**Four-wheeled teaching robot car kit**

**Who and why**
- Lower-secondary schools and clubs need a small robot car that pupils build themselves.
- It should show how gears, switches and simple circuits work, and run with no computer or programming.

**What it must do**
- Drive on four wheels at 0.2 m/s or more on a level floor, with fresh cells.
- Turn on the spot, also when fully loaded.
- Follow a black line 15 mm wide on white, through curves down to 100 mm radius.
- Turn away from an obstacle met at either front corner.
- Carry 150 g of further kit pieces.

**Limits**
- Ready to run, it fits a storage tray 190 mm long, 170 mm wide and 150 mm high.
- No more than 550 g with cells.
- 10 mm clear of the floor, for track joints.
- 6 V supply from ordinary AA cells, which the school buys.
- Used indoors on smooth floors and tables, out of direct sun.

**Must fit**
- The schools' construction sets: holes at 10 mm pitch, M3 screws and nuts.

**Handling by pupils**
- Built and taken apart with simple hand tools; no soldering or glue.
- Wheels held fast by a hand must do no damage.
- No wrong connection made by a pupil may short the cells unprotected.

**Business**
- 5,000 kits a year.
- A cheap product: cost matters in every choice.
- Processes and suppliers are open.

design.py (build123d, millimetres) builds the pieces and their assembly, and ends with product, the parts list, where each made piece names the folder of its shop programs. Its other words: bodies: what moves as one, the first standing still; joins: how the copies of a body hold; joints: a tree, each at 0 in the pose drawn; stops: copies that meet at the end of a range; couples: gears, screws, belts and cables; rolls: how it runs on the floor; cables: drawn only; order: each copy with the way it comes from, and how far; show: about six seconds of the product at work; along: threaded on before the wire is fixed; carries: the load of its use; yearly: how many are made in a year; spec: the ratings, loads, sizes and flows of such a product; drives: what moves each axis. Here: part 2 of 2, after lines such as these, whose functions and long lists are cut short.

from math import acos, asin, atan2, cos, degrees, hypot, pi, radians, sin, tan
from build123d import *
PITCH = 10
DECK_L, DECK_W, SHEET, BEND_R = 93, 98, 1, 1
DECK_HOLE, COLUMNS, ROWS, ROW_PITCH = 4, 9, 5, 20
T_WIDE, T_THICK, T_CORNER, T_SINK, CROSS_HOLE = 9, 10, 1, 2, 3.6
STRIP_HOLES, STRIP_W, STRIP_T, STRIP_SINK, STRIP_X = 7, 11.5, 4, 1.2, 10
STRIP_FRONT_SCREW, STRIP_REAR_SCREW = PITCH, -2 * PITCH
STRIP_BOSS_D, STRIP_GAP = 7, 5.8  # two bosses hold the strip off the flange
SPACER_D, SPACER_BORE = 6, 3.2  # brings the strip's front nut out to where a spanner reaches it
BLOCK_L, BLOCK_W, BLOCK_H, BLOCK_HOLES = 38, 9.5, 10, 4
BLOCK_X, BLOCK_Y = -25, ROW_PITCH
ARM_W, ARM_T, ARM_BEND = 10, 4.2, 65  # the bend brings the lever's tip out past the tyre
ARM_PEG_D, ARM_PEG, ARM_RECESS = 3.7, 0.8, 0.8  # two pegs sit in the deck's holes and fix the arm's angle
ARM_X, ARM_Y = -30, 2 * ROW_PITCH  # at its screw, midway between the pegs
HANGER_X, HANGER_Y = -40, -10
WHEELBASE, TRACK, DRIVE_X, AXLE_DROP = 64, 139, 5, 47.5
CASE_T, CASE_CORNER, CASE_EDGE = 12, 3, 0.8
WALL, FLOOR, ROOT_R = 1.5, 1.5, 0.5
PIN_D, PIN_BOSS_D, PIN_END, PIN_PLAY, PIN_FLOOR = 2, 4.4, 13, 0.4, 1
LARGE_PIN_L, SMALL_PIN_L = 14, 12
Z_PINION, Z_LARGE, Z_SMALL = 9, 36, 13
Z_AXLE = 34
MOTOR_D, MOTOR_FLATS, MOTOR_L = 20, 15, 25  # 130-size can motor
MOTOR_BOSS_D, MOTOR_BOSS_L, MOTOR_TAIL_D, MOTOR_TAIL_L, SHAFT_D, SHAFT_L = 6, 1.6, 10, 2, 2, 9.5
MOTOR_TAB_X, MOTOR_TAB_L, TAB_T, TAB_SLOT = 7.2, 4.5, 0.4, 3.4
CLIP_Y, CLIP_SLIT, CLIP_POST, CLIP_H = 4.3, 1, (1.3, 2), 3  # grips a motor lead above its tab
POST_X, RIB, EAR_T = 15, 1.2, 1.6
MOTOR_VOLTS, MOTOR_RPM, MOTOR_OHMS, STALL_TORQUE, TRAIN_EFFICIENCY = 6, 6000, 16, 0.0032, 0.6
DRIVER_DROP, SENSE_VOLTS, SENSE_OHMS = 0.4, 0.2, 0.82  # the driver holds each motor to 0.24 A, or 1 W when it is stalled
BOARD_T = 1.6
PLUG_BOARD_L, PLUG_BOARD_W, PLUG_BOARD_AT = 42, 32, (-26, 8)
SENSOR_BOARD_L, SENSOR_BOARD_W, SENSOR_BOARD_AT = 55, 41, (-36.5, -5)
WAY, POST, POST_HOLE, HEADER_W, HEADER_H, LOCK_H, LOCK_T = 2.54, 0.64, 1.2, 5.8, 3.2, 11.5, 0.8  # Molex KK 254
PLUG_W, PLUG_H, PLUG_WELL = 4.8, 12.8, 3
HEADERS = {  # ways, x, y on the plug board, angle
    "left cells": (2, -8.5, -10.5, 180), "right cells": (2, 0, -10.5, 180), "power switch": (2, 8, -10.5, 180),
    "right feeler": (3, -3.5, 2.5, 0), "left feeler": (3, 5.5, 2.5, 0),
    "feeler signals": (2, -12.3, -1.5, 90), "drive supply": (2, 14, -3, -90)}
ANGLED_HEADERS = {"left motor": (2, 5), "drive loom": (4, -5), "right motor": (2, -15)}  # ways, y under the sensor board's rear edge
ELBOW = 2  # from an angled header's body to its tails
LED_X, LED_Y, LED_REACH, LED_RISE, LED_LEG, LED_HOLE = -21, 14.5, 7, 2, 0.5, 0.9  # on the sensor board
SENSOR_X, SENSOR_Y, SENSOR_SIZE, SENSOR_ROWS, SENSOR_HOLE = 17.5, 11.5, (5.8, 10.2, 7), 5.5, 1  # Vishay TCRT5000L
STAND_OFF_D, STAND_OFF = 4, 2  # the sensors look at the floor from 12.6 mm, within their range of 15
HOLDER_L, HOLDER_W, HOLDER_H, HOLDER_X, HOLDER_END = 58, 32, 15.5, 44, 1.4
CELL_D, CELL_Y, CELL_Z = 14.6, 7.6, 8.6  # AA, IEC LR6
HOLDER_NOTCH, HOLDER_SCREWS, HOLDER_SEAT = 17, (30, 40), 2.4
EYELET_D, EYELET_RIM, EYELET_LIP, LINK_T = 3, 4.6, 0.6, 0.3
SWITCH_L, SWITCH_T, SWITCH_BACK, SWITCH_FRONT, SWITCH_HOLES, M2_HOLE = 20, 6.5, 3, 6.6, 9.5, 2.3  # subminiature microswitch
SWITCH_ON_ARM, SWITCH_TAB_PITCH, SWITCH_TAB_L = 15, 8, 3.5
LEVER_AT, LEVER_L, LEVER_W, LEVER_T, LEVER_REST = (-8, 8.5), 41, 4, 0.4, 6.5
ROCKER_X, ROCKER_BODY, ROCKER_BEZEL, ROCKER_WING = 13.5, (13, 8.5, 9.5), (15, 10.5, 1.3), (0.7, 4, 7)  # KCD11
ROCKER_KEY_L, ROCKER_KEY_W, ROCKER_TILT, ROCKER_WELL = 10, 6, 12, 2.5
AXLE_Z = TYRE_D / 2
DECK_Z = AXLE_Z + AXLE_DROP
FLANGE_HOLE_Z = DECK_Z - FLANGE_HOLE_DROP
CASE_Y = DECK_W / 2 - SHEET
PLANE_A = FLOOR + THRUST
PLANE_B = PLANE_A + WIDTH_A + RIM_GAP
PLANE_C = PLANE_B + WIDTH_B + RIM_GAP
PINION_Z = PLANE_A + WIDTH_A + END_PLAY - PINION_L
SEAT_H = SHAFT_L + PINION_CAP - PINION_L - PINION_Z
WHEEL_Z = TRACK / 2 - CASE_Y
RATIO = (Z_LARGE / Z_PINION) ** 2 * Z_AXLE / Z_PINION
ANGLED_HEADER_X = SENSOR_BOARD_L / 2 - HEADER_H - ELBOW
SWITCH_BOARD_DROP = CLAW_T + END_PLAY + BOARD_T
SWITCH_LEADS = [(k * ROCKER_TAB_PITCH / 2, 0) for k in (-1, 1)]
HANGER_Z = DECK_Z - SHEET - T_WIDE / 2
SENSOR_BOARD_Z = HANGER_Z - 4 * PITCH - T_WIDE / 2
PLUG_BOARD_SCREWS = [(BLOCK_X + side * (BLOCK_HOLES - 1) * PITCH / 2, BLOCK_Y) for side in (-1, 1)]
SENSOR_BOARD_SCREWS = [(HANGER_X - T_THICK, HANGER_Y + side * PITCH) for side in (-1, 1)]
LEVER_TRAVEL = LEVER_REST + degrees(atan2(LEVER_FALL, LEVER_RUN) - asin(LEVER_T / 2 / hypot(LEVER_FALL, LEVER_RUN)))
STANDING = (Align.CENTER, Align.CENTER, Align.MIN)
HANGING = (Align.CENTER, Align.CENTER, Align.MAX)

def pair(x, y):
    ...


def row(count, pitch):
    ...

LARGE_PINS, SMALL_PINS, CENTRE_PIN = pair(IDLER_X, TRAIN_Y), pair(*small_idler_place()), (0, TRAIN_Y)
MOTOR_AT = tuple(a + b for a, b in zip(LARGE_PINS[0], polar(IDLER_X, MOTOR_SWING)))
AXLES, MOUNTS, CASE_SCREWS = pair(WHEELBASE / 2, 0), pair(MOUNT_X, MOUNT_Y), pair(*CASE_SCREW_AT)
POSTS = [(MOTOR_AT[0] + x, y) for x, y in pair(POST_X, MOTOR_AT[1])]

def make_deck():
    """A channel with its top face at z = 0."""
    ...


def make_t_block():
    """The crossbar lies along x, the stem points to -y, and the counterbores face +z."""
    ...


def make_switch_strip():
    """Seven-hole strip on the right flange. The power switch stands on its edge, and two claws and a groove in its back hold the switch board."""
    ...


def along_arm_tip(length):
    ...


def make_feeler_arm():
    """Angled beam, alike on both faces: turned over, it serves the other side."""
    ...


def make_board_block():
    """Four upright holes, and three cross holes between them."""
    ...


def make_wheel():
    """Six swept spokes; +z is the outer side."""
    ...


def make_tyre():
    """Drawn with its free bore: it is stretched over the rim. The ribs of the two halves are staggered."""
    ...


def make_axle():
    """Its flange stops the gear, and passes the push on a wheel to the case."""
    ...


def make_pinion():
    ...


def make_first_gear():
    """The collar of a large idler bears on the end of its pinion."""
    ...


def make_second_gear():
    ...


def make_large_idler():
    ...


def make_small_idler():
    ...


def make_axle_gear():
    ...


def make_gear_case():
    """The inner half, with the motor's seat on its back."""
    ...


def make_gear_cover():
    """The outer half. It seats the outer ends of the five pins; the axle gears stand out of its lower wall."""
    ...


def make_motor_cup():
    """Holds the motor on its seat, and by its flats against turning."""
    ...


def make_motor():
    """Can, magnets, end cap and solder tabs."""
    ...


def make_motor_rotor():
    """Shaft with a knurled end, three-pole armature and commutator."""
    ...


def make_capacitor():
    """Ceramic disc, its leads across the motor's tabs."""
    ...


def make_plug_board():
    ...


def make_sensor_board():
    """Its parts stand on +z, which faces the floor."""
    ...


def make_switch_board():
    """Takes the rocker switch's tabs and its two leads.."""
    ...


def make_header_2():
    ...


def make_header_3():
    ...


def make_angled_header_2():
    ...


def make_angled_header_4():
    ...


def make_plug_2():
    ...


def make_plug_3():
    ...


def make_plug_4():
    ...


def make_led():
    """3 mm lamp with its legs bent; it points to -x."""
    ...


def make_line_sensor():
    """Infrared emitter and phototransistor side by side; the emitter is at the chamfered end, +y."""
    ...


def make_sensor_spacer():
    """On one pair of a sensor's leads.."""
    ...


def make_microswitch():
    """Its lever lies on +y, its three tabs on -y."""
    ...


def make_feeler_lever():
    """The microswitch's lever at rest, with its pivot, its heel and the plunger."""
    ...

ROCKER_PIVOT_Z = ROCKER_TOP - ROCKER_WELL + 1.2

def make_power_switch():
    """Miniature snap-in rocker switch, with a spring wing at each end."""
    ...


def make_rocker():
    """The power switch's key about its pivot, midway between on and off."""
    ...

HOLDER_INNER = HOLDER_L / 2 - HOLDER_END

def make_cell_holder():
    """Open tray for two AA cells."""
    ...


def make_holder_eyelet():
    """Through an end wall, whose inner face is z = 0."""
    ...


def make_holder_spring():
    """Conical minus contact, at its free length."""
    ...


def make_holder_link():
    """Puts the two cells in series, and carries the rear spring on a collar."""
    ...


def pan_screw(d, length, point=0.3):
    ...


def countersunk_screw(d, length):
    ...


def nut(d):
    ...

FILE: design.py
def make_spacer():
    with BuildPart() as sleeve:
        Cylinder(SPACER_D / 2, T_THICK, align=HANGING)
        Cylinder(SPACER_BORE / 2, T_THICK, align=HANGING, mode=Mode.SUBTRACT)
    return sleeve.part


def dowel(length):
    with BuildPart() as pin:
        Cylinder(PIN_D / 2, length, align=STANDING)
        chamfer(pin.edges().filter_by(GeomType.CIRCLE), 0.2)
    return pin.part


# ======== Places
SIDES = {"left": -1, "right": 1}
UP, DOWN, FRONT, REAR = (0, 0, 1), (0, 0, -1), (-1, 0, 0), (1, 0, 0)


def facing(origin, z_dir, x_dir=None):
    return Location(Plane(origin, x_dir=x_dir or (UP if z_dir[0] else REAR), z_dir=z_dir))


def sideways(x, y, z, side):
    """z points out of that side of the car, and y up."""
    return facing((x, side * y, z), (0, side, 0), (-side, 0, 0))


def point(place, *local):
    return tuple(round(v, 3) for v in (place * Pos(*local)).position)


def meshed(driver_at, driver_teeth, driver_angle, at, teeth):
    """The angle at which a gear's gap faces its driver's tooth."""
    line = degrees(atan2(at[1] - driver_at[1], at[0] - driver_at[0]))
    return line + 180 - 180 / teeth + (line - driver_angle) * driver_teeth / teeth


GEARBOXES = [sideways(DRIVE_X, CASE_Y, AXLE_Z, side) for side in SIDES.values()]


def in_gearboxes(places, z, angles=(0, 0), turned=False):
    return [box * Pos(x, y, z) * Rot(180 * turned, 0, angle) for box in GEARBOXES for (x, y), angle in zip(places, angles)]


FIRST_ANGLE = meshed(CENTRE_PIN, Z_LARGE, 0, LARGE_PINS[0], Z_PINION)
PINION_ANGLE = meshed(LARGE_PINS[0], Z_LARGE, FIRST_ANGLE, MOTOR_AT, Z_PINION)
LARGE_ANGLES = [meshed(CENTRE_PIN, Z_PINION, 0, at, Z_LARGE) for at in LARGE_PINS]
SMALL_ANGLES = [meshed(a, Z_LARGE, angle, b, Z_SMALL) for a, angle, b in zip(LARGE_PINS, LARGE_ANGLES, SMALL_PINS)]
AXLE_ANGLES = [meshed(a, Z_SMALL, angle, b, Z_AXLE) for a, angle, b in zip(SMALL_PINS, SMALL_ANGLES, AXLES)]
WHEEL_ANGLES = (4, 42, 27, 20)
WHEELS = [place * Rot(0, 0, angle) for place, angle in zip(in_gearboxes(AXLES, WHEEL_Z), WHEEL_ANGLES)]
MOTORS = in_gearboxes([MOTOR_AT], -SEAT_H)

SIDE_BLOCKS = [box * Pos(x, y + 2 * PITCH, -T_THICK / 2) for box in GEARBOXES for x, y in MOUNTS]
UPPER_HANGER = facing((HANGER_X, HANGER_Y, HANGER_Z), FRONT, (0, -1, 0))
LOWER_HANGER = UPPER_HANGER * Pos(0, -4 * PITCH, T_THICK) * Rot(0, 0, 180)
PLUG_BOARD = Pos(*PLUG_BOARD_AT, DECK_Z + BLOCK_H)
SOCKETS = {name: PLUG_BOARD * Pos(x, y, BOARD_T) * Rot(0, 0, angle) for name, (_, x, y, angle) in HEADERS.items()}
SOCKETS_2, SOCKETS_3 = ([SOCKETS[name] for name in HEADERS if HEADERS[name][0] == count] for count in (2, 3))
SENSOR_BOARD = facing((*SENSOR_BOARD_AT, SENSOR_BOARD_Z), DOWN)
REAR_SOCKETS = {name: SENSOR_BOARD * facing((ANGLED_HEADER_X + ELBOW, y, BOARD_T + HEADER_W / 2), REAR, (0, 1, 0)) for name, (_, y) in ANGLED_HEADERS.items()}
MOTOR_SOCKETS = [REAR_SOCKETS[f"{name} motor"] for name in SIDES]
SENSORS = [SENSOR_BOARD * Pos(SENSOR_X, side * SENSOR_Y, BOARD_T + STAND_OFF) * Rot(0, 0, 90 - 90 * side) for side in (1, -1)]
ARMS = [facing((ARM_X, side * ARM_Y, DECK_Z + ARM_T / 2), (0, 0, side)) for side in SIDES.values()]
FEELERS = [arm * Pos(*along_arm_tip(SWITCH_ON_ARM), -side * (ARM_T + SWITCH_T) / 2) * Rot(0, 0, 180 - ARM_BEND) for arm, side in zip(ARMS, SIDES.values())]
HOLDERS = [Pos(HOLDER_X, side * ROW_PITCH, DECK_Z) for side in SIDES.values()]
EYELETS = [holder * facing((end * HOLDER_INNER, y, CELL_Z), (-end, 0, 0)) for holder in HOLDERS for end, y in ((-1, -CELL_Y), (-1, CELL_Y), (1, -CELL_Y))]
SPRINGS = [holder * facing((end * HOLDER_INNER, end * CELL_Y, CELL_Z), (-end, 0, 0)) for holder in HOLDERS for end in (-1, 1)]
STRIP = sideways(STRIP_X, DECK_W / 2 + STRIP_GAP, FLANGE_HOLE_Z, 1)
POWER_SWITCH = Pos(ROCKER_X, (DECK_W + ROCKER_BODY[1]) / 2, FLANGE_HOLE_Z + STRIP_W / 2)
SWITCH_BOARD = POWER_SWITCH * Pos(0, 0, -SWITCH_BOARD_DROP)

# Bolts: the place of the head's underside, z pointing away from the work; the grip to the nut; the screw's length
STRIP_GRIP = STRIP_T - STRIP_SINK + STRIP_GAP + SHEET + T_THICK
BOLTS = {
    "arms": [(facing((ARM_X, side * ARM_Y, DECK_Z - SHEET), DOWN), SHEET + ARM_T, 10) for side in SIDES.values()],
    "plug board": [(Pos(x, y, DECK_Z + BLOCK_H + BOARD_T), BOARD_T + BLOCK_H + SHEET, 16) for x, y in PLUG_BOARD_SCREWS],
    "upper hanger": [(Pos(HANGER_X, HANGER_Y + side * PITCH, DECK_Z), SHEET + T_WIDE, 14) for side in (-1, 1)],
    "sensor board": [(Pos(x, y, SENSOR_BOARD_Z + T_WIDE), T_WIDE + BOARD_T, 14) for x, y in SENSOR_BOARD_SCREWS],
    "side blocks": [(block * Pos(x, 0, T_THICK / 2 + SHEET), SHEET + T_THICK, 16) for block in SIDE_BLOCKS for x in (-PITCH, PITCH)],
    "strip front": [(STRIP * Pos(STRIP_FRONT_SCREW, 0, STRIP_T - STRIP_SINK), STRIP_GRIP, 25)],
    "strip rear": [(STRIP * Pos(STRIP_REAR_SCREW, 0, STRIP_T - STRIP_SINK), STRIP_GRIP, 25)],
    "hanger joint": [(UPPER_HANGER * Pos(0, -2 * PITCH, T_SINK - T_THICK / 2) * Rot(180, 0, 0), 2 * (T_THICK - T_SINK), 20)],
    "gearboxes": [(place, CASE_T + T_THICK - T_SINK, 30) for place in in_gearboxes(MOUNTS, CASE_T)],
    "holders": [(Pos(x, side * ROW_PITCH, DECK_Z + HOLDER_SEAT), HOLDER_SEAT + SHEET, 8) for side in SIDES.values() for x in HOLDER_SCREWS]}
ALL_BOLTS = [bolt for group in BOLTS.values() for bolt in group]
FEELER_SCREWS = [Pos(*point(feeler, x, 0, 0)[:2], DECK_Z + ARM_T - ARM_RECESS) for feeler in FEELERS for x, _ in pair(SWITCH_HOLES / 2, 0)]


def screws_of(length):
    return [place for place, _, size in ALL_BOLTS if size == length]


def nut_place(head, grip):
    return head * Pos(0, 0, -grip) * Rot(180, 0, 0)


if __name__ == "__main__":
    t_block, wheel, tyre, axle, arm = make_t_block(), make_wheel(), make_tyre(), make_axle(), make_feeler_arm()
    case, cover, cup, motor, rotor, capacitor = make_gear_case(), make_gear_cover(), make_motor_cup(), make_motor(), make_motor_rotor(), make_capacitor()
    pinion, first_gear, second_gear = make_pinion(), make_first_gear(), make_second_gear()
    large_idler, small_idler, axle_gear = make_large_idler(), make_small_idler(), make_axle_gear()
    header_2, header_3, plug_2, plug_3, led, sensor = make_header_2(), make_header_3(), make_plug_2(), make_plug_3(), make_led(), make_line_sensor()
    angled_header_2, sensor_spacer, microswitch, lever = make_angled_header_2(), make_sensor_spacer(), make_microswitch(), make_feeler_lever()
    holder, eyelet, spring, link = make_cell_holder(), make_holder_eyelet(), make_holder_spring(), make_holder_link()
    large_pin, small_pin, m3_nut, m2_nut = dowel(LARGE_PIN_L), dowel(SMALL_PIN_L), nut(3), nut(2)
    m3x10, m3x14, m3x16, m3x20, m3x25, m3x30 = (pan_screw(3, length) for length in (10, 14, 16, 20, 25, 30))
    m2x14, m3x8 = pan_screw(2, 14), countersunk_screw(3, 8)
    case_screw, cup_screw = pan_screw(2.2, 9.5, 1.8), pan_screw(2.2, 6.5, 1.8)
    assembly = Compound(children=[
        Pos(0, 0, DECK_Z) * make_deck(),  # Deck-1
        *[place * t_block for place in (*SIDE_BLOCKS, UPPER_HANGER, LOWER_HANGER)],  # T block
        STRIP * make_switch_strip(),  # Switch strip-1
        STRIP * Pos(STRIP_FRONT_SCREW, 0, -STRIP_GAP - SHEET) * make_spacer(),  # Spacer-1
        Pos(BLOCK_X, BLOCK_Y, DECK_Z + BLOCK_H / 2) * make_board_block(),  # Board block-1
        *[place * arm for place in ARMS],  # Feeler arm
        *[place * case for place in GEARBOXES],  # Gear case
        *[place * cover for place in GEARBOXES],  # Gear cover
        *[place * cup for place in MOTORS],  # Motor cup
        *[place * motor for place in MOTORS],  # Motor
        *[place * rotor for place in MOTORS],  # Motor rotor
        *[place * Pos(0, 0, -MOTOR_L - MOTOR_TAIL_L - 1) * capacitor for place in MOTORS],  # Capacitor
        *[place * pinion for place in in_gearboxes([MOTOR_AT], PINION_Z, [PINION_ANGLE])],  # Pinion
        *[place * first_gear for place in in_gearboxes(LARGE_PINS[:1], PLANE_A, [FIRST_ANGLE])],  # First gear
        *[place * second_gear for place in in_gearboxes([CENTRE_PIN], PLANE_B)],  # Second gear
        *[place * large_idler for place in in_gearboxes(LARGE_PINS, PLANE_C, LARGE_ANGLES)],  # Large idler
        *[place * small_idler for place in in_gearboxes(SMALL_PINS, PLANE_C, SMALL_ANGLES)],  # Small idler
        *[place * axle_gear for place in in_gearboxes(AXLES, PLANE_C, AXLE_ANGLES)],  # Axle gear
        *[place * Pos(0, 0, -WHEEL_Z) * axle for place in WHEELS],  # Axle
        *[place * large_pin for place in in_gearboxes(LARGE_PINS, PIN_END - LARGE_PIN_L)],  # Gear pin
        *[place * small_pin for place in in_gearboxes(SMALL_PINS, PIN_END - SMALL_PIN_L)],  # Idler pin
        *[place * large_pin for place in in_gearboxes([CENTRE_PIN], PIN_END - LARGE_PIN_L)],  # Gear pin
        *[place * case_screw for place in in_gearboxes(CASE_SCREWS, CASE_T)],  # Case screw
        *[place * cup_screw for place in in_gearboxes(POSTS, -SEAT_H - EAR_T, turned=True)],  # Cup screw
        *[place * wheel for place in WHEELS],  # Wheel
        *[place * tyre for place in WHEELS],  # Tyre
        PLUG_BOARD * make_plug_board(),  # Plug board-1
        *[place * header_2 for place in SOCKETS_2],  # Two-way header
        *[place * header_3 for place in SOCKETS_3],  # Three-way header
        *[place * plug_2 for place in SOCKETS_2 + MOTOR_SOCKETS],  # Two-way plug
        *[place * plug_3 for place in SOCKETS_3],  # Three-way plug
        SENSOR_BOARD * make_sensor_board(),  # Sensor board-1
        *[SENSOR_BOARD * Pos(LED_X, side * LED_Y, BOARD_T) * led for side in (1, -1)],  # LED
        *[place * sensor for place in SENSORS],  # Line sensor
        *[place * Pos(0, end * SENSOR_ROWS / 2, -STAND_OFF) * sensor_spacer for place in SENSORS for end in (-1, 1)],  # Sensor spacer
        *[place * angled_header_2 for place in MOTOR_SOCKETS],  # Two-way angled header
        REAR_SOCKETS["drive loom"] * make_angled_header_4(),  # Four-way angled header-1
        REAR_SOCKETS["drive loom"] * make_plug_4(),  # Four-way plug-1
        *[place * microswitch for place in FEELERS],  # Microswitch
        *[place * lever for place in FEELERS],  # Feeler lever
        POWER_SWITCH * make_power_switch(),  # Power switch-1
        POWER_SWITCH * Pos(0, 0, ROCKER_PIVOT_Z) * Rot(0, -ROCKER_TILT, 0) * make_rocker(),  # Rocker-1
        SWITCH_BOARD * make_switch_board(),  # Switch board-1
        *[place * holder for place in HOLDERS],  # Cell holder
        *[place * eyelet for place in EYELETS],  # Holder eyelet
        *[place * spring for place in SPRINGS],  # Holder spring
        *[place * facing((HOLDER_INNER, 0, CELL_Z), REAR, (0, 1, 0)) * link for place in HOLDERS],  # Holder link
        *[place * m3x10 for place in screws_of(10)],  # Screw M3x10
        *[place * m3x14 for place in screws_of(14)],  # Screw M3x14
        *[place * m3x16 for place in screws_of(16)],  # Screw M3x16
        *[place * m3x20 for place in screws_of(20)],  # Screw M3x20
        *[place * m3x25 for place in screws_of(25)],  # Screw M3x25
        *[place * m3x30 for place in screws_of(30)],  # Screw M3x30
        *[place * m3x8 for place in screws_of(8)],  # Holder screw
        *[nut_place(head, grip) * m3_nut for head, grip, _ in ALL_BOLTS],  # Nut M3
        *[place * m2x14 for place in FEELER_SCREWS],  # Screw M2x14
        *[nut_place(head, ARM_T - ARM_RECESS + SWITCH_T) * m2_nut for head in FEELER_SCREWS],  # Nut M2
    ])


# ======== The product
def copies(name, *numbers):
    return [f"{name}-{n}" for n in numbers]


def bolt_copies(group):
    """The names of a group's screws, and of its nuts."""
    places = [k for k, bolt in enumerate(ALL_BOLTS) if any(bolt is own for own in BOLTS[group])]
    length = BOLTS[group][0][2]
    name = "Holder screw" if group == "holders" else f"Screw M3x{length}"
    return [f"{name}-{sum(size == length for _, _, size in ALL_BOLTS[:k + 1])}" for k in places], [f"Nut M3-{k + 1}" for k in places]


def put(names, way, travel):
    return {"put": [names] if isinstance(names, str) else list(names), "from": [round(v, 3) for v in way], "travel": travel}


def bolted(group, part=slice(None)):
    """The steps that push a group's screws through, and run their nuts on."""
    steps = []
    for screw, its_nut, (head, grip, length) in list(zip(*bolt_copies(group), BOLTS[group]))[part]:
        way = Plane(head).z_dir
        steps += [put(screw, way, length + 1), put(its_nut, -way, length - grip + 1)]
    return steps


bodies, joints, couples, joins, drives, stops, order = {"frame": ["Deck-1"]}, [], [], [], [], [], []
for k, (name, side) in enumerate(SIDES.items()):
    n, box, out, inward = k + 1, GEARBOXES[k], (0, side, 0), (0, -side, 0)
    both, ends = (2 * k + 1, 2 * k + 2), ("front", "rear")[::-side]

    def turning(joint, members, at, z):
        bodies[joint] = members
        joints.append({"name": joint, "type": "hinge", "on": "frame", "moves": joint, "at": point(box, *at, z), "axis": [0, -1, 0]})
        return joint

    def geared(follower, driver, teeth, driver_teeth):
        couples.append({"follows": follower[0], "drive": driver[0], "ratio": -driver_teeth / teeth, "between": [follower[1], driver[1]]})

    motor_gear = turning(f"{name} motor", [f"Motor rotor-{n}", f"Pinion-{n}"], MOTOR_AT, 0), f"Pinion-{n}"
    first = turning(f"{name} first stage", [f"First gear-{n}"], LARGE_PINS[0], PLANE_B), f"First gear-{n}"
    second = turning(f"{name} second stage", [f"Second gear-{n}"], CENTRE_PIN, PLANE_C), f"Second gear-{n}"
    chains = {}
    for i, (m, end) in enumerate(zip(both, ends)):
        chains[end] = (
            (turning(f"{name} {end} wheel", [f"Wheel-{m}", f"Tyre-{m}", f"Axle-{m}", f"Axle gear-{m}"], AXLES[i], PLANE_C), f"Axle gear-{m}"),
            (turning(f"{name} {end} small idler", [f"Small idler-{m}"], SMALL_PINS[i], PLANE_C), f"Small idler-{m}"),
            (turning(f"{name} {end} large idler", [f"Large idler-{m}"], LARGE_PINS[i], PLANE_C), f"Large idler-{m}"))
        joins += [[f"Axle gear-{m}", f"Axle-{m}", "press"], [f"Wheel-{m}", f"Axle-{m}", "press"],
                  [f"Tyre-{m}", f"Wheel-{m}", "clamp"]]  # the tyre is stretched over the rim and its bead
    axle_wheel, small, large = chains["front"]
    geared(small, axle_wheel, Z_SMALL, Z_AXLE)
    geared(large, small, Z_LARGE, Z_SMALL)
    geared(second, large, Z_PINION, Z_LARGE)
    geared(first, second, Z_PINION, Z_LARGE)
    geared(motor_gear, first, Z_PINION, Z_LARGE)
    axle_wheel, small, large = chains["rear"]
    geared(large, second, Z_LARGE, Z_PINION)
    geared(small, large, Z_SMALL, Z_LARGE)
    geared(axle_wheel, small, Z_AXLE, Z_SMALL)
    drives.append({"joint": f"{name} front wheel", "by": [f"Motor-{n}", f"Motor rotor-{n}"], "rated": 0.04,
                   "peak": round(STALL_TORQUE * SENSE_VOLTS / SENSE_OHMS * MOTOR_OHMS / MOTOR_VOLTS * RATIO * TRAIN_EFFICIENCY, 3),
                   "speed": round(MOTOR_RPM * (1 - DRIVER_DROP / MOTOR_VOLTS) * 360 / 60 / RATIO)})
    joins += [[f"Pinion-{n}", f"Motor rotor-{n}", "press"], [f"Capacitor-{n}", f"Motor-{n}", "solder"],
              [f"LED-{n}", "Sensor board-1", "solder"], [f"Line sensor-{n}", "Sensor board-1", "solder"]]

    feeler, feeler_pair = f"{name} feeler", [f"Feeler lever-{n}", f"Microswitch-{n}"]
    bodies[feeler] = feeler_pair[:1]
    joints.append({"name": feeler, "type": "hinge", "on": "frame", "moves": feeler, "at": point(FEELERS[k], *LEVER_AT, 0), "axis": [0, 0, -side],
                   "range": [0, round(LEVER_TRAVEL, 1)], "holds_by": "hand"})
    stops += [{"joint": feeler, "at": at, "between": feeler_pair} for at in (0, round(LEVER_TRAVEL, 1))]

    order += [
        *[{"group": f"axle {m}", "steps": [{"put": [f"Axle-{m}"]}, put(f"Axle gear-{m}", out, 20)]} for m in both],
        {"group": f"{name} motor", "steps": [{"put": [f"Motor-{n}", f"Motor rotor-{n}"]}, put(f"Pinion-{n}", out, 6), put(f"Capacitor-{n}", inward, 4)]},
        {"group": f"{name} gearbox", "steps": [
            {"put": [f"Gear cover-{n}"]},
            put(copies("Gear pin", *both, 4 + n) + copies("Idler pin", *both), inward, 8),
            *[put(f"@axle {m}", inward, 20) for m in both],
            put(copies("Small idler", *both), inward, 12), put(copies("Large idler", *both), inward, 12),
            put(f"Second gear-{n}", inward, 12), put(f"First gear-{n}", inward, 12),
            put(f"Gear case-{n}", inward, 10), put(copies("Case screw", *both), out, 11),
            put(f"@{name} motor", inward, 12), put(f"Motor cup-{n}", inward, 32), put(copies("Cup screw", *both), inward, 8)]},
        {"group": f"{name} feeler", "steps": [
            {"put": [f"Feeler arm-{n}"]}, put([f"Microswitch-{n}", f"Feeler lever-{n}"], DOWN, 5),
            put(copies("Screw M2x14", *both), UP, 15), put(copies("Nut M2", *both), DOWN, 6)]},
        *[{"group": f"wheel {m}", "steps": [{"put": [f"Wheel-{m}"]}, put(f"Tyre-{m}", out, 12)]} for m in both]]

bodies["rocker"] = ["Rocker-1"]
joints.append({"name": "power", "type": "hinge", "on": "frame", "moves": "rocker", "at": point(POWER_SWITCH, 0, 0, ROCKER_PIVOT_Z), "axis": [0, 1, 0],
               "range": [0, 2 * ROCKER_TILT], "holds_by": ["Rocker-1", "Power switch-1"]})
stops += [{"joint": "power", "at": at, "between": ["Rocker-1", "Power switch-1"]} for at in (0, 2 * ROCKER_TILT)]
header_copies = copies("Two-way header", *range(1, len(SOCKETS_2) + 1)) + copies("Three-way header", 1, 2)
plug_copies = [name.replace("header", "plug") for name in header_copies]
angled_copies = ["Two-way angled header-1", "Four-way angled header-1", "Two-way angled header-2"]
rear_plug_copies = [f"Two-way plug-{len(SOCKETS_2) + 1}", "Four-way plug-1", f"Two-way plug-{len(SOCKETS_2) + 2}"]
joins += [[f"Holder spring-{2 * n - 1}", f"Holder eyelet-{3 * n - 2}", "crimp"] for n in (1, 2)]
joins += [[f"Holder spring-{2 * n}", f"Holder link-{n}", "crimp"] for n in (1, 2)]
joins += [[name, "Plug board-1", "solder"] for name in header_copies] + [[name, "Sensor board-1", "solder"] for name in angled_copies]
joins += [["Power switch-1", "Switch board-1", "solder"]]
# Sprung contacts and a friction lock, pulled off by hand
joins += [[a, b, "press"] for a, b in zip(plug_copies + rear_plug_copies, header_copies + angled_copies)]


def holder_copies(n):
    return [f"Cell holder-{n}", f"Holder link-{n}", *copies("Holder eyelet", *range(3 * n - 2, 3 * n + 1)), *copies("Holder spring", 2 * n - 1, 2 * n)]


order += [
    {"group": "plug board", "steps": [{"put": ["Plug board-1"]}, put(header_copies, UP, 5)]},
    {"group": "sensor head", "steps": [{"put": ["Sensor board-1"]}, put(copies("LED", 1, 2) + copies("Sensor spacer", 1, 2, 3, 4) + angled_copies, DOWN, 5),
                                       put(copies("Line sensor", 1, 2), DOWN, 6),
                                       put("T block-6", UP, 5), *bolted("sensor board")]},
    {"group": "switch", "steps": [{"put": ["Switch board-1"]}, put(["Power switch-1", "Rocker-1"], UP, 6), put("Switch strip-1", (0, 1, 0), 8)]},
    {"put": ["Deck-1"]},
    put(["@left feeler"], UP, 10), put(["@right feeler"], UP, 10), *bolted("arms"),
    put(holder_copies(1), UP, 5), put(holder_copies(2), UP, 5), *bolted("holders"),
    put("T block-5", DOWN, 10), *bolted("upper hanger"),
    put("Board block-1", UP, 5), put("@plug board", UP, 5), *bolted("plug board"),
    put(copies("T block", 1, 2, 3, 4), DOWN, 20), *bolted("side blocks"),
    put("@switch", (0, 1, 0), 5), *bolted("strip rear"),
    bolted("strip front")[0], put("Spacer-1", (0, -1, 0), 17), bolted("strip front")[1],
    put("@left gearbox", (0, -1, 0), 45), *bolted("gearboxes", slice(0, 2)),
    put("@right gearbox", (0, 1, 0), 45), *bolted("gearboxes", slice(2, 4)),
    put("@sensor head", FRONT, 50), *bolted("hanger joint"),
    *[put(f"@wheel {m}", (0, -1 if m < 3 else 1, 0), 12) for m in range(1, 5)],
    put(rear_plug_copies, REAR, 10), put(plug_copies, UP, 10)]


def lead(d, colour, start, route, end):
    """A wire from one terminal to another, each given as a point and the way out of it; the route's heights count from the deck."""
    points = [Vector(start[0]), *(Vector(x, y, DECK_Z + z) for x, y, z in route), Vector(end[0])]
    legs = [b - a for a, b in zip(points, points[1:])]
    tangents = [start[1], *(a.normalized() * b.length + b.normalized() * a.length for a, b in zip(legs, legs[1:])), -end[1]]
    return {"d": d, "finish": f"{colour} plastic",
            "through": [["frame", [round(v, 2) for v in p], [round(v, 2) for v in t.normalized()]] for p, t in zip(points, tangents)]}


def terminal(place, local, way):
    return point(place, *local), Vector(point(place, *(Vector(local) + Vector(way)))) - Vector(point(place, *local))


def plug_way(name, k):
    return terminal((SOCKETS | REAR_SOCKETS)[name], (*row((HEADERS | ANGLED_HEADERS)[name][0], WAY)[k], HEADER_H + PLUG_H - PLUG_WELL), UP)


def feeler_tab(side, k):
    """0 is the common contact, 1 is open at rest, 2 is closed at rest."""
    return terminal(FEELERS[side], ((k - 1) * SWITCH_TAB_PITCH, -SWITCH_BACK - SWITCH_TAB_L, 0), (0, -1, 0))


def motor_tab(side, k):
    return terminal(MOTORS[side], (*pair(MOTOR_TAB_X, 1)[k], -MOTOR_L - WALL - CLIP_H / 2), (0, 1, 0))


def holder_tag(side, pole):
    """The front eyelets: pole 1 is plus, -1 is minus."""
    return terminal(HOLDERS[side], (-HOLDER_L / 2 - EYELET_LIP, pole * CELL_Y, CELL_Z), FRONT)


def switch_pad(k):
    return terminal(SWITCH_BOARD, (*SWITCH_LEADS[k], 0), DOWN)


# Supply: four AA cells, which the user puts in. Each holder has a red and a black lead to its own plug; the plug board puts them in series.
#   6 V, 0.75 A: left holder, red lead -> resettable fuse F1 -> white lead -> power switch -> brown lead -> plug board
#   The power switch is the stop: it opens the only rail. Both its leads are of one pole, and lie behind the fuse.
# Each feeler has three leads: 6 V at rest, 0 V while its lever is pressed, and its common contact, which is its signal.
#   Each signal passes 1 kilohm on the plug board, so that a holder on the signals' header isn't shorted through the feelers.
# The drive loom runs from two plugs on the plug board to a four-way plug on the sensor board:
#   one blue and grey pair carries 6 V and 0 V (0.25 A running, 0.6 A at most), the other the signals of the right and the left feeler.
# The sensor board carries the two line sensors, and an H-bridge for each motor (5.6 V, held to 0.24 A).
#   A motor runs forward, and reverses while the feeler of the other side is pressed or the sensor of its own side sees the line.
#   A suppressor diode holds its rail under 8.2 V when the car is pushed and the motors generate.
# Each motor has a blue and a grey lead to its own plug. Blue is plus for forward; it goes to opposite tabs, as the gearboxes face opposite ways.
THICK, MEDIUM, THIN = 1.4, 1.2, 1
RED_WIRE, BLACK_WIRE, BLUE_WIRE, GREY_WIRE, WHITE_WIRE, BROWN_WIRE = "#d8344c", "#26303a", "#3458b4", "#8494a0", "#e4dcd4", "#74463c"
cables = [
    lead(THICK, BLACK_WIRE, plug_way("right feeler", 0), [(-31, 10.5, 32), (-26, 10, 45), (-17, 14, 58), (-12, 26, 60), (-21, 36, 54), (-32, 42, 44), (-43, 46, 28), (-49, 57, 10), (-53, 65, 1), (-60.4, 66.2, -2.8)], feeler_tab(1, 2)),
    lead(THICK, RED_WIRE, plug_way("right feeler", 1), [(-28.5, 11.5, 32), (-23, 13, 43), (-14, 16, 53), (-8, 26, 55), (-13, 35, 51), (-23, 39, 43), (-35, 42, 29), (-43, 50, 12), (-47, 58, 2), (-56.9, 58.9, -2.8)], feeler_tab(1, 1)),
    lead(THICK, BLACK_WIRE, plug_way("right feeler", 2), [(-26.5, 10, 32), (-22, 8, 45), (-15, 11, 56), (-10, 22, 58), (-15, 30, 55), (-24, 33, 48), (-31, 39, 34), (-37, 46, 17), (-42, 52, 4), (-53.3, 51.5, -2.5)], feeler_tab(1, 0)),
    lead(THICK, BLACK_WIRE, plug_way("left feeler", 2), [(-17.8, 10.5, 32), (-17, 8, 45), (-17, -3, 58), (-15, -15, 60), (-16, -27, 47), (-23, -38, 27), (-29, -48, 11), (-35, -55, 1), (-51, -53, -3)], feeler_tab(0, 0)),

    lead(THICK, RED_WIRE, plug_way("left feeler", 1), [(-20.3, 10.5, 32), (-18, 6, 44), (-16, -4, 55), (-16, -15, 57), (-21, -29, 41), (-29, -42, 23), (-35, -54, 9), (-42, -61, 0), (-54.8, -60, -3.2)], feeler_tab(0, 1)),
    lead(THICK, BLACK_WIRE, plug_way("left feeler", 0), [(-22.8, 10.5, 32), (-20.5, 7, 44), (-14, -3, 56), (-13, -16, 59), (-15, -29.5, 43), (-23.5, -42.5, 24), (-32, -55, 8), (-42, -65, -1), (-57.5, -67.5, -3.2)], feeler_tab(0, 2)),
    lead(MEDIUM, BLUE_WIRE, plug_way("feeler signals", 0), [(-37.5, 6, 31), (-30, 14, 39), (-17, 19, 42), (0, 20, 41), (22, 14, 34), (40, 5, 22), (48.5, 2.4, 8), (47.8, 2.6, -3), (36.5, 3.5, -15), (20, 4.2, -29), (15, 4.2, -41), (13, 4, -50), (8, 3.8, -54.3)], plug_way("drive loom", 0)),
    lead(MEDIUM, GREY_WIRE, plug_way("feeler signals", 1), [(-37.8, 8.5, 31), (-31, 16, 41), (-17, 21, 44), (0, 21.5, 42.5), (22, 16, 35), (41, 6, 23.5), (50.3, 2.2, 8), (49.8, 1.6, -3), (38.5, 1.8, -15.5), (23, 1.6, -29), (17, 1.4, -41), (14, 1.3, -50), (8.5, 1.3, -54.3)], plug_way("drive loom", 1)),
    lead(MEDIUM, BLUE_WIRE, plug_way("drive supply", 0), [(-11.5, 6, 31), (-6, 0, 40), (5, -7, 49), (20, -10, 51), (37, -6, 41), (47, -3, 22), (50.5, -0.6, 5), (49.5, -0.6, -4), (42.3, -0.8, -16), (33.2, -1, -28.5), (22.7, -1.3, -39), (16, -1.3, -50), (9, -1.3, -54.3)], plug_way("drive loom", 2)),
    lead(MEDIUM, GREY_WIRE, plug_way("drive supply", 1), [(-11.5, 3.3, 31), (-6, -2, 38), (6, -7.5, 46), (22, -10.5, 47), (40, -8.5, 37), (51, -4, 22), (54, -2.4, 6), (53, -2.4, -4), (47, -3, -16.5), (35, -3.4, -29), (23.5, -3.8, -39.5), (16.5, -3.8, -50), (9, -3.8, -54.3)], plug_way("drive loom", 3)),
    lead(MEDIUM, BLUE_WIRE, plug_way("left motor", 0), [(12, -8.7, -54), (18.5, -9, -47), (20.5, -11, -37), (19, -12, -32), (15.5, -12.8, -30.5), (12, -13, -32), (10.7, -13, -35.5)], motor_tab(0, 1)),
    lead(MEDIUM, GREY_WIRE, plug_way("left motor", 1), [(9, -11.2, -54), (14.5, -10, -49), (15, -7.5, -41), (10, -8, -32.5), (2, -12, -29.5), (-2.3, -13, -31.5), (-3.7, -13, -35.5)], motor_tab(0, 0)),
    lead(MEDIUM, GREY_WIRE, plug_way("right motor", 1), [(7, 8.7, -54), (11.5, 7.8, -49), (12, 7, -41), (10, 8, -33), (4.5, 11.5, -29.5), (0.5, 13, -31.5), (-0.7, 13, -35.5)], motor_tab(1, 1)),
    lead(MEDIUM, BLUE_WIRE, plug_way("right motor", 0), [(14, 11.3, -54), (21.5, 11.5, -47), (23.5, 12, -37), (22, 12.5, -32), (18.5, 13, -30.5), (15, 13, -32), (13.7, 13, -35.5)], motor_tab(1, 0)),
    lead(THIN, RED_WIRE, plug_way("left cells", 1), [(-35.3, -2.5, 31), (-31, -3, 43), (-21, -5, 52), (-9, -9, 53), (0, -13, 44), (4, -15, 28), (3, -15, 16), (6, -13.5, 9.5)], holder_tag(0, 1)),
    lead(THIN, BLACK_WIRE, plug_way("left cells", 0), [(-32.8, -2.5, 31), (-28, -2, 42), (-19, -4, 50), (-8, -8, 50), (-1.5, -12, 42), (1, -17, 28), (1, -23, 16), (6, -27, 9.3)], holder_tag(0, -1)),
    lead(THIN, RED_WIRE, plug_way("right cells", 1), [(-26.5, -2.7, 31), (-18, -4.2, 40), (-4, -8, 47), (10, -15, 45), (19, -22, 34), (18, -21, 22), (12, -10, 13), (7, 4, 5), (4, 17, 3), (6, 25.5, 6.5)], holder_tag(1, 1)),
    lead(THIN, BLACK_WIRE, plug_way("right cells", 0), [(-24, -2.5, 31), (-16, -0.5, 44), (3, -3, 54), (15, -13.5, 48), (18, -17, 34), (15.5, -10, 22), (8.5, 1, 13), (7, 9, 9.3), (10.3, 12.2, 8.6)], holder_tag(1, -1)),
    lead(THICK, WHITE_WIRE, plug_way("power switch", 1), [(-19.3, -3.5, 30), (-19, -9, 35), (-21, -17, 34), (-27, -22, 27), (-35, -24, 18), (-45, -20, 7), (-50, -11, -5), (-50, -3, -14), (-44, 5, -19), (-23, 25, -22.5), (-4, 38, -24.5), (10, 46.5, -23), (15.5, 52.3, -19.5)], switch_pad(1)),
    lead(THICK, BROWN_WIRE, plug_way("power switch", 0), [(-16.7, -3.3, 31), (-16.5, -9, 37.5), (-18.5, -18, 36), (-25, -23, 27), (-33, -24, 17), (-43.5, -19, 6), (-48.5, -9.5, -3), (-48.3, -2, -12.5), (-42.5, 4.5, -17.5), (-23, 23, -23.5), (-8, 33.5, -28.5), (5, 43, -26), (10.3, 51.5, -20.5)], switch_pad(0))]

RED, LIME, TURQUOISE, BLACK, WHITE = "#c8202a plastic", "#b4d414 plastic", "#28b4c4 plastic", "#222226 plastic", "#e6e4dc plastic"
CREAM, IVORY = "#dcd09c plastic", "#ece8d8 plastic"
MOTOR = f"brushed DC motor, 130 size, with knurled shaft, 3 to 6 V 2 W, {MOTOR_RPM} rpm at {MOTOR_VOLTS} V, {MOTOR_OHMS} ohm"
MICROSWITCH = "subminiature changeover microswitch with long lever and return spring, 3 A"
POWER = "KCD11-102 miniature rocker switch with detent, 15 x 10.5, one pole, three tabs, 3 A"
HOLDER = "battery holder for 2 AA cells, 3 V"

product = {
    "name": "Four-wheeled teaching robot car",
    "yearly": 5000,
    "pieces": {
        "Deck": {"folder": "deck", "material": "steel DC01", "finish": "#585654 paint"},
        "T block": {"folder": "t_block", "material": "ABS", "finish": RED},
        "Switch strip": {"folder": "switch_strip", "material": "ABS", "finish": RED},
        "Board block": {"folder": "board_block", "material": "ABS", "finish": TURQUOISE},
        "Feeler arm": {"folder": "feeler_arm", "material": "ABS", "finish": LIME},
        "Gear case": {"folder": "gear_case", "material": "ABS", "finish": BLACK},
        "Gear cover": {"folder": "gear_cover", "material": "ABS", "finish": BLACK},
        "Motor cup": {"folder": "motor_cup", "material": "ABS", "finish": BLACK},
        "Pinion": {"folder": "pinion", "material": "acetal (POM)", "finish": WHITE},
        "First gear": {"folder": "first_gear", "material": "acetal (POM)", "finish": WHITE},
        "Second gear": {"folder": "second_gear", "material": "acetal (POM)", "finish": WHITE},
        "Large idler": {"folder": "large_idler", "material": "acetal (POM)", "finish": WHITE},
        "Small idler": {"folder": "small_idler", "material": "acetal (POM)", "finish": WHITE},
        "Axle gear": {"folder": "axle_gear", "material": "acetal (POM)", "finish": WHITE},
        "Axle": {"folder": "axle", "material": "bolt steel 23MnB4", "finish": "zinc steel"},
        "Wheel": {"folder": "wheel", "material": "ABS", "finish": LIME},
        "Tyre": {"folder": "tyre", "material": "rubber NR", "finish": "black rubber"},
        "Plug board": {"folder": "plug_board", "material": "FR4", "finish": "#3c8c50 plastic"},
        "Sensor board": {"folder": "sensor_board", "material": "FR4", "finish": "#23874b plastic"},
        "Switch board": {"folder": "switch_board", "material": "FR4", "finish": "#23874b plastic"},
        "Motor": {"bought": MOTOR, "finish": "zinc steel", "grams": 11},
        "Motor rotor": {"bought": MOTOR, "finish": "steel", "material": "steel", "grams": 7},
        "Capacitor": {"bought": "ceramic disc capacitor 100 nF 50 V", "finish": "#c88430 plastic", "grams": 0.2},
        "Two-way header": {"bought": "KK 254 upright header connector, 2 ways, 3 A", "finish": CREAM, "material": "PA6", "grams": 0.3},
        "Three-way header": {"bought": "KK 254 upright header connector, 3 ways, 3 A", "finish": IVORY, "material": "PA6", "grams": 0.4},
        "Two-way plug": {"bought": "KK 254 keyed crimp plug, 2 ways, 3 A", "finish": CREAM, "material": "PA6", "grams": 0.4},
        "Three-way plug": {"bought": "KK 254 keyed crimp plug, 3 ways, 3 A", "finish": IVORY, "material": "PA6", "grams": 0.6},
        "Two-way angled header": {"bought": "KK 254 right-angle header connector with friction lock, 2 ways, 3 A", "finish": CREAM, "material": "PA6", "grams": 0.3},
        "Four-way angled header": {"bought": "KK 254 right-angle header connector with friction lock, 4 ways, 3 A", "finish": IVORY, "material": "PA6", "grams": 0.6},
        "Four-way plug": {"bought": "KK 254 keyed crimp plug, 4 ways, 3 A", "finish": IVORY, "material": "PA6", "grams": 0.8},
        "LED": {"bought": "red LED, 3 mm, 20 mA, legs bent 90 degrees", "finish": "#dc3c50 plastic", "grams": 0.2},
        "Line sensor": {"bought": "TCRT5000L reflective infrared sensor with long leads", "finish": BLACK, "grams": 0.5},
        "Sensor spacer": {"bought": "nylon LED spacer with two holes, 4 x 2", "finish": BLACK, "material": "PA6", "grams": 0.03},
        "Microswitch": {"bought": MICROSWITCH, "finish": BLACK, "material": "PBT-GF30", "grams": 2},
        "Feeler lever": {"bought": MICROSWITCH, "finish": "steel", "material": "stainless steel 304", "grams": 0.6},
        "Power switch": {"bought": POWER, "finish": BLACK, "material": "PA6", "grams": 2.2},
        "Rocker": {"bought": POWER, "finish": BLACK, "material": "PA6", "grams": 0.3},
        "Cell holder": {"bought": HOLDER, "finish": BLACK, "material": "PP", "grams": 7.5},
        "Holder eyelet": {"bought": HOLDER, "finish": "brass", "material": "brass C260", "grams": 0.15},
        "Holder spring": {"bought": HOLDER, "finish": "nickel", "material": "spring steel", "grams": 0.4},
        "Holder link": {"bought": HOLDER, "finish": "nickel", "material": "brass C260", "grams": 0.2},
        "Spacer": {"bought": "nylon spacer sleeve for M3, 6 x 3.2 x 10", "finish": BLACK, "material": "PA6", "grams": 0.2},
        "Gear pin": {"bought": "ISO2338 2x14"},
        "Idler pin": {"bought": "ISO2338 2x12"},
        "Case screw": {"bought": "TAPPING 2.2x9.5", "finish": "blackened steel"},
        "Cup screw": {"bought": "TAPPING 2.2x6.5", "finish": "blackened steel"},
        "Screw M3x10": {"bought": "ISO7045 M3x10"},
        "Screw M3x14": {"bought": "ISO7045 M3x14"},
        "Screw M3x16": {"bought": "ISO7045 M3x16"},
        "Screw M3x20": {"bought": "ISO7045 M3x20"},
        "Screw M3x25": {"bought": "ISO7045 M3x25"},
        "Screw M3x30": {"bought": "ISO7045 M3x30"},  # with a locking patch (DIN 267-28), as the gearbox shakes
        "Holder screw": {"bought": "ISO10642 M3x8"},
        "Screw M2x14": {"bought": "ISO7045 M2x14"},
        "Nut M3": {"bought": "ISO4032 M3"},
        "Nut M2": {"bought": "ISO4032 M2"}},
    "bodies": bodies,
    "joins": joins,
    "joints": joints,
    "stops": stops,
    "couples": couples,
    "drives": drives,
    "rolls": {"along": list(FRONT), "wheels": [[name, members[1]] for name, members in bodies.items() if name.endswith("wheel")]},
    "carries": [{"on": copies("Cell holder", 1, 2), "newtons": 1}],  # four alkaline cells
    "cables": cables,
    "order": order,
    "show": [
        {"move": {"power": 2 * ROCKER_TILT}, "seconds": 0.5},
        {"move": {"roll": 160}, "seconds": 2, "steady": True},
        {"move": {"left feeler": round(LEVER_TRAVEL, 1), "right feeler": round(LEVER_TRAVEL, 1)}, "seconds": 0.5},
        {"move": {"roll": 0, "left feeler": 0, "right feeler": 0}, "seconds": 2},
        {"move": {"power": 0}, "seconds": 0.5}],
    "spec": {"grams": 360, "volts": 6}}  # the mass is an estimate, without cells
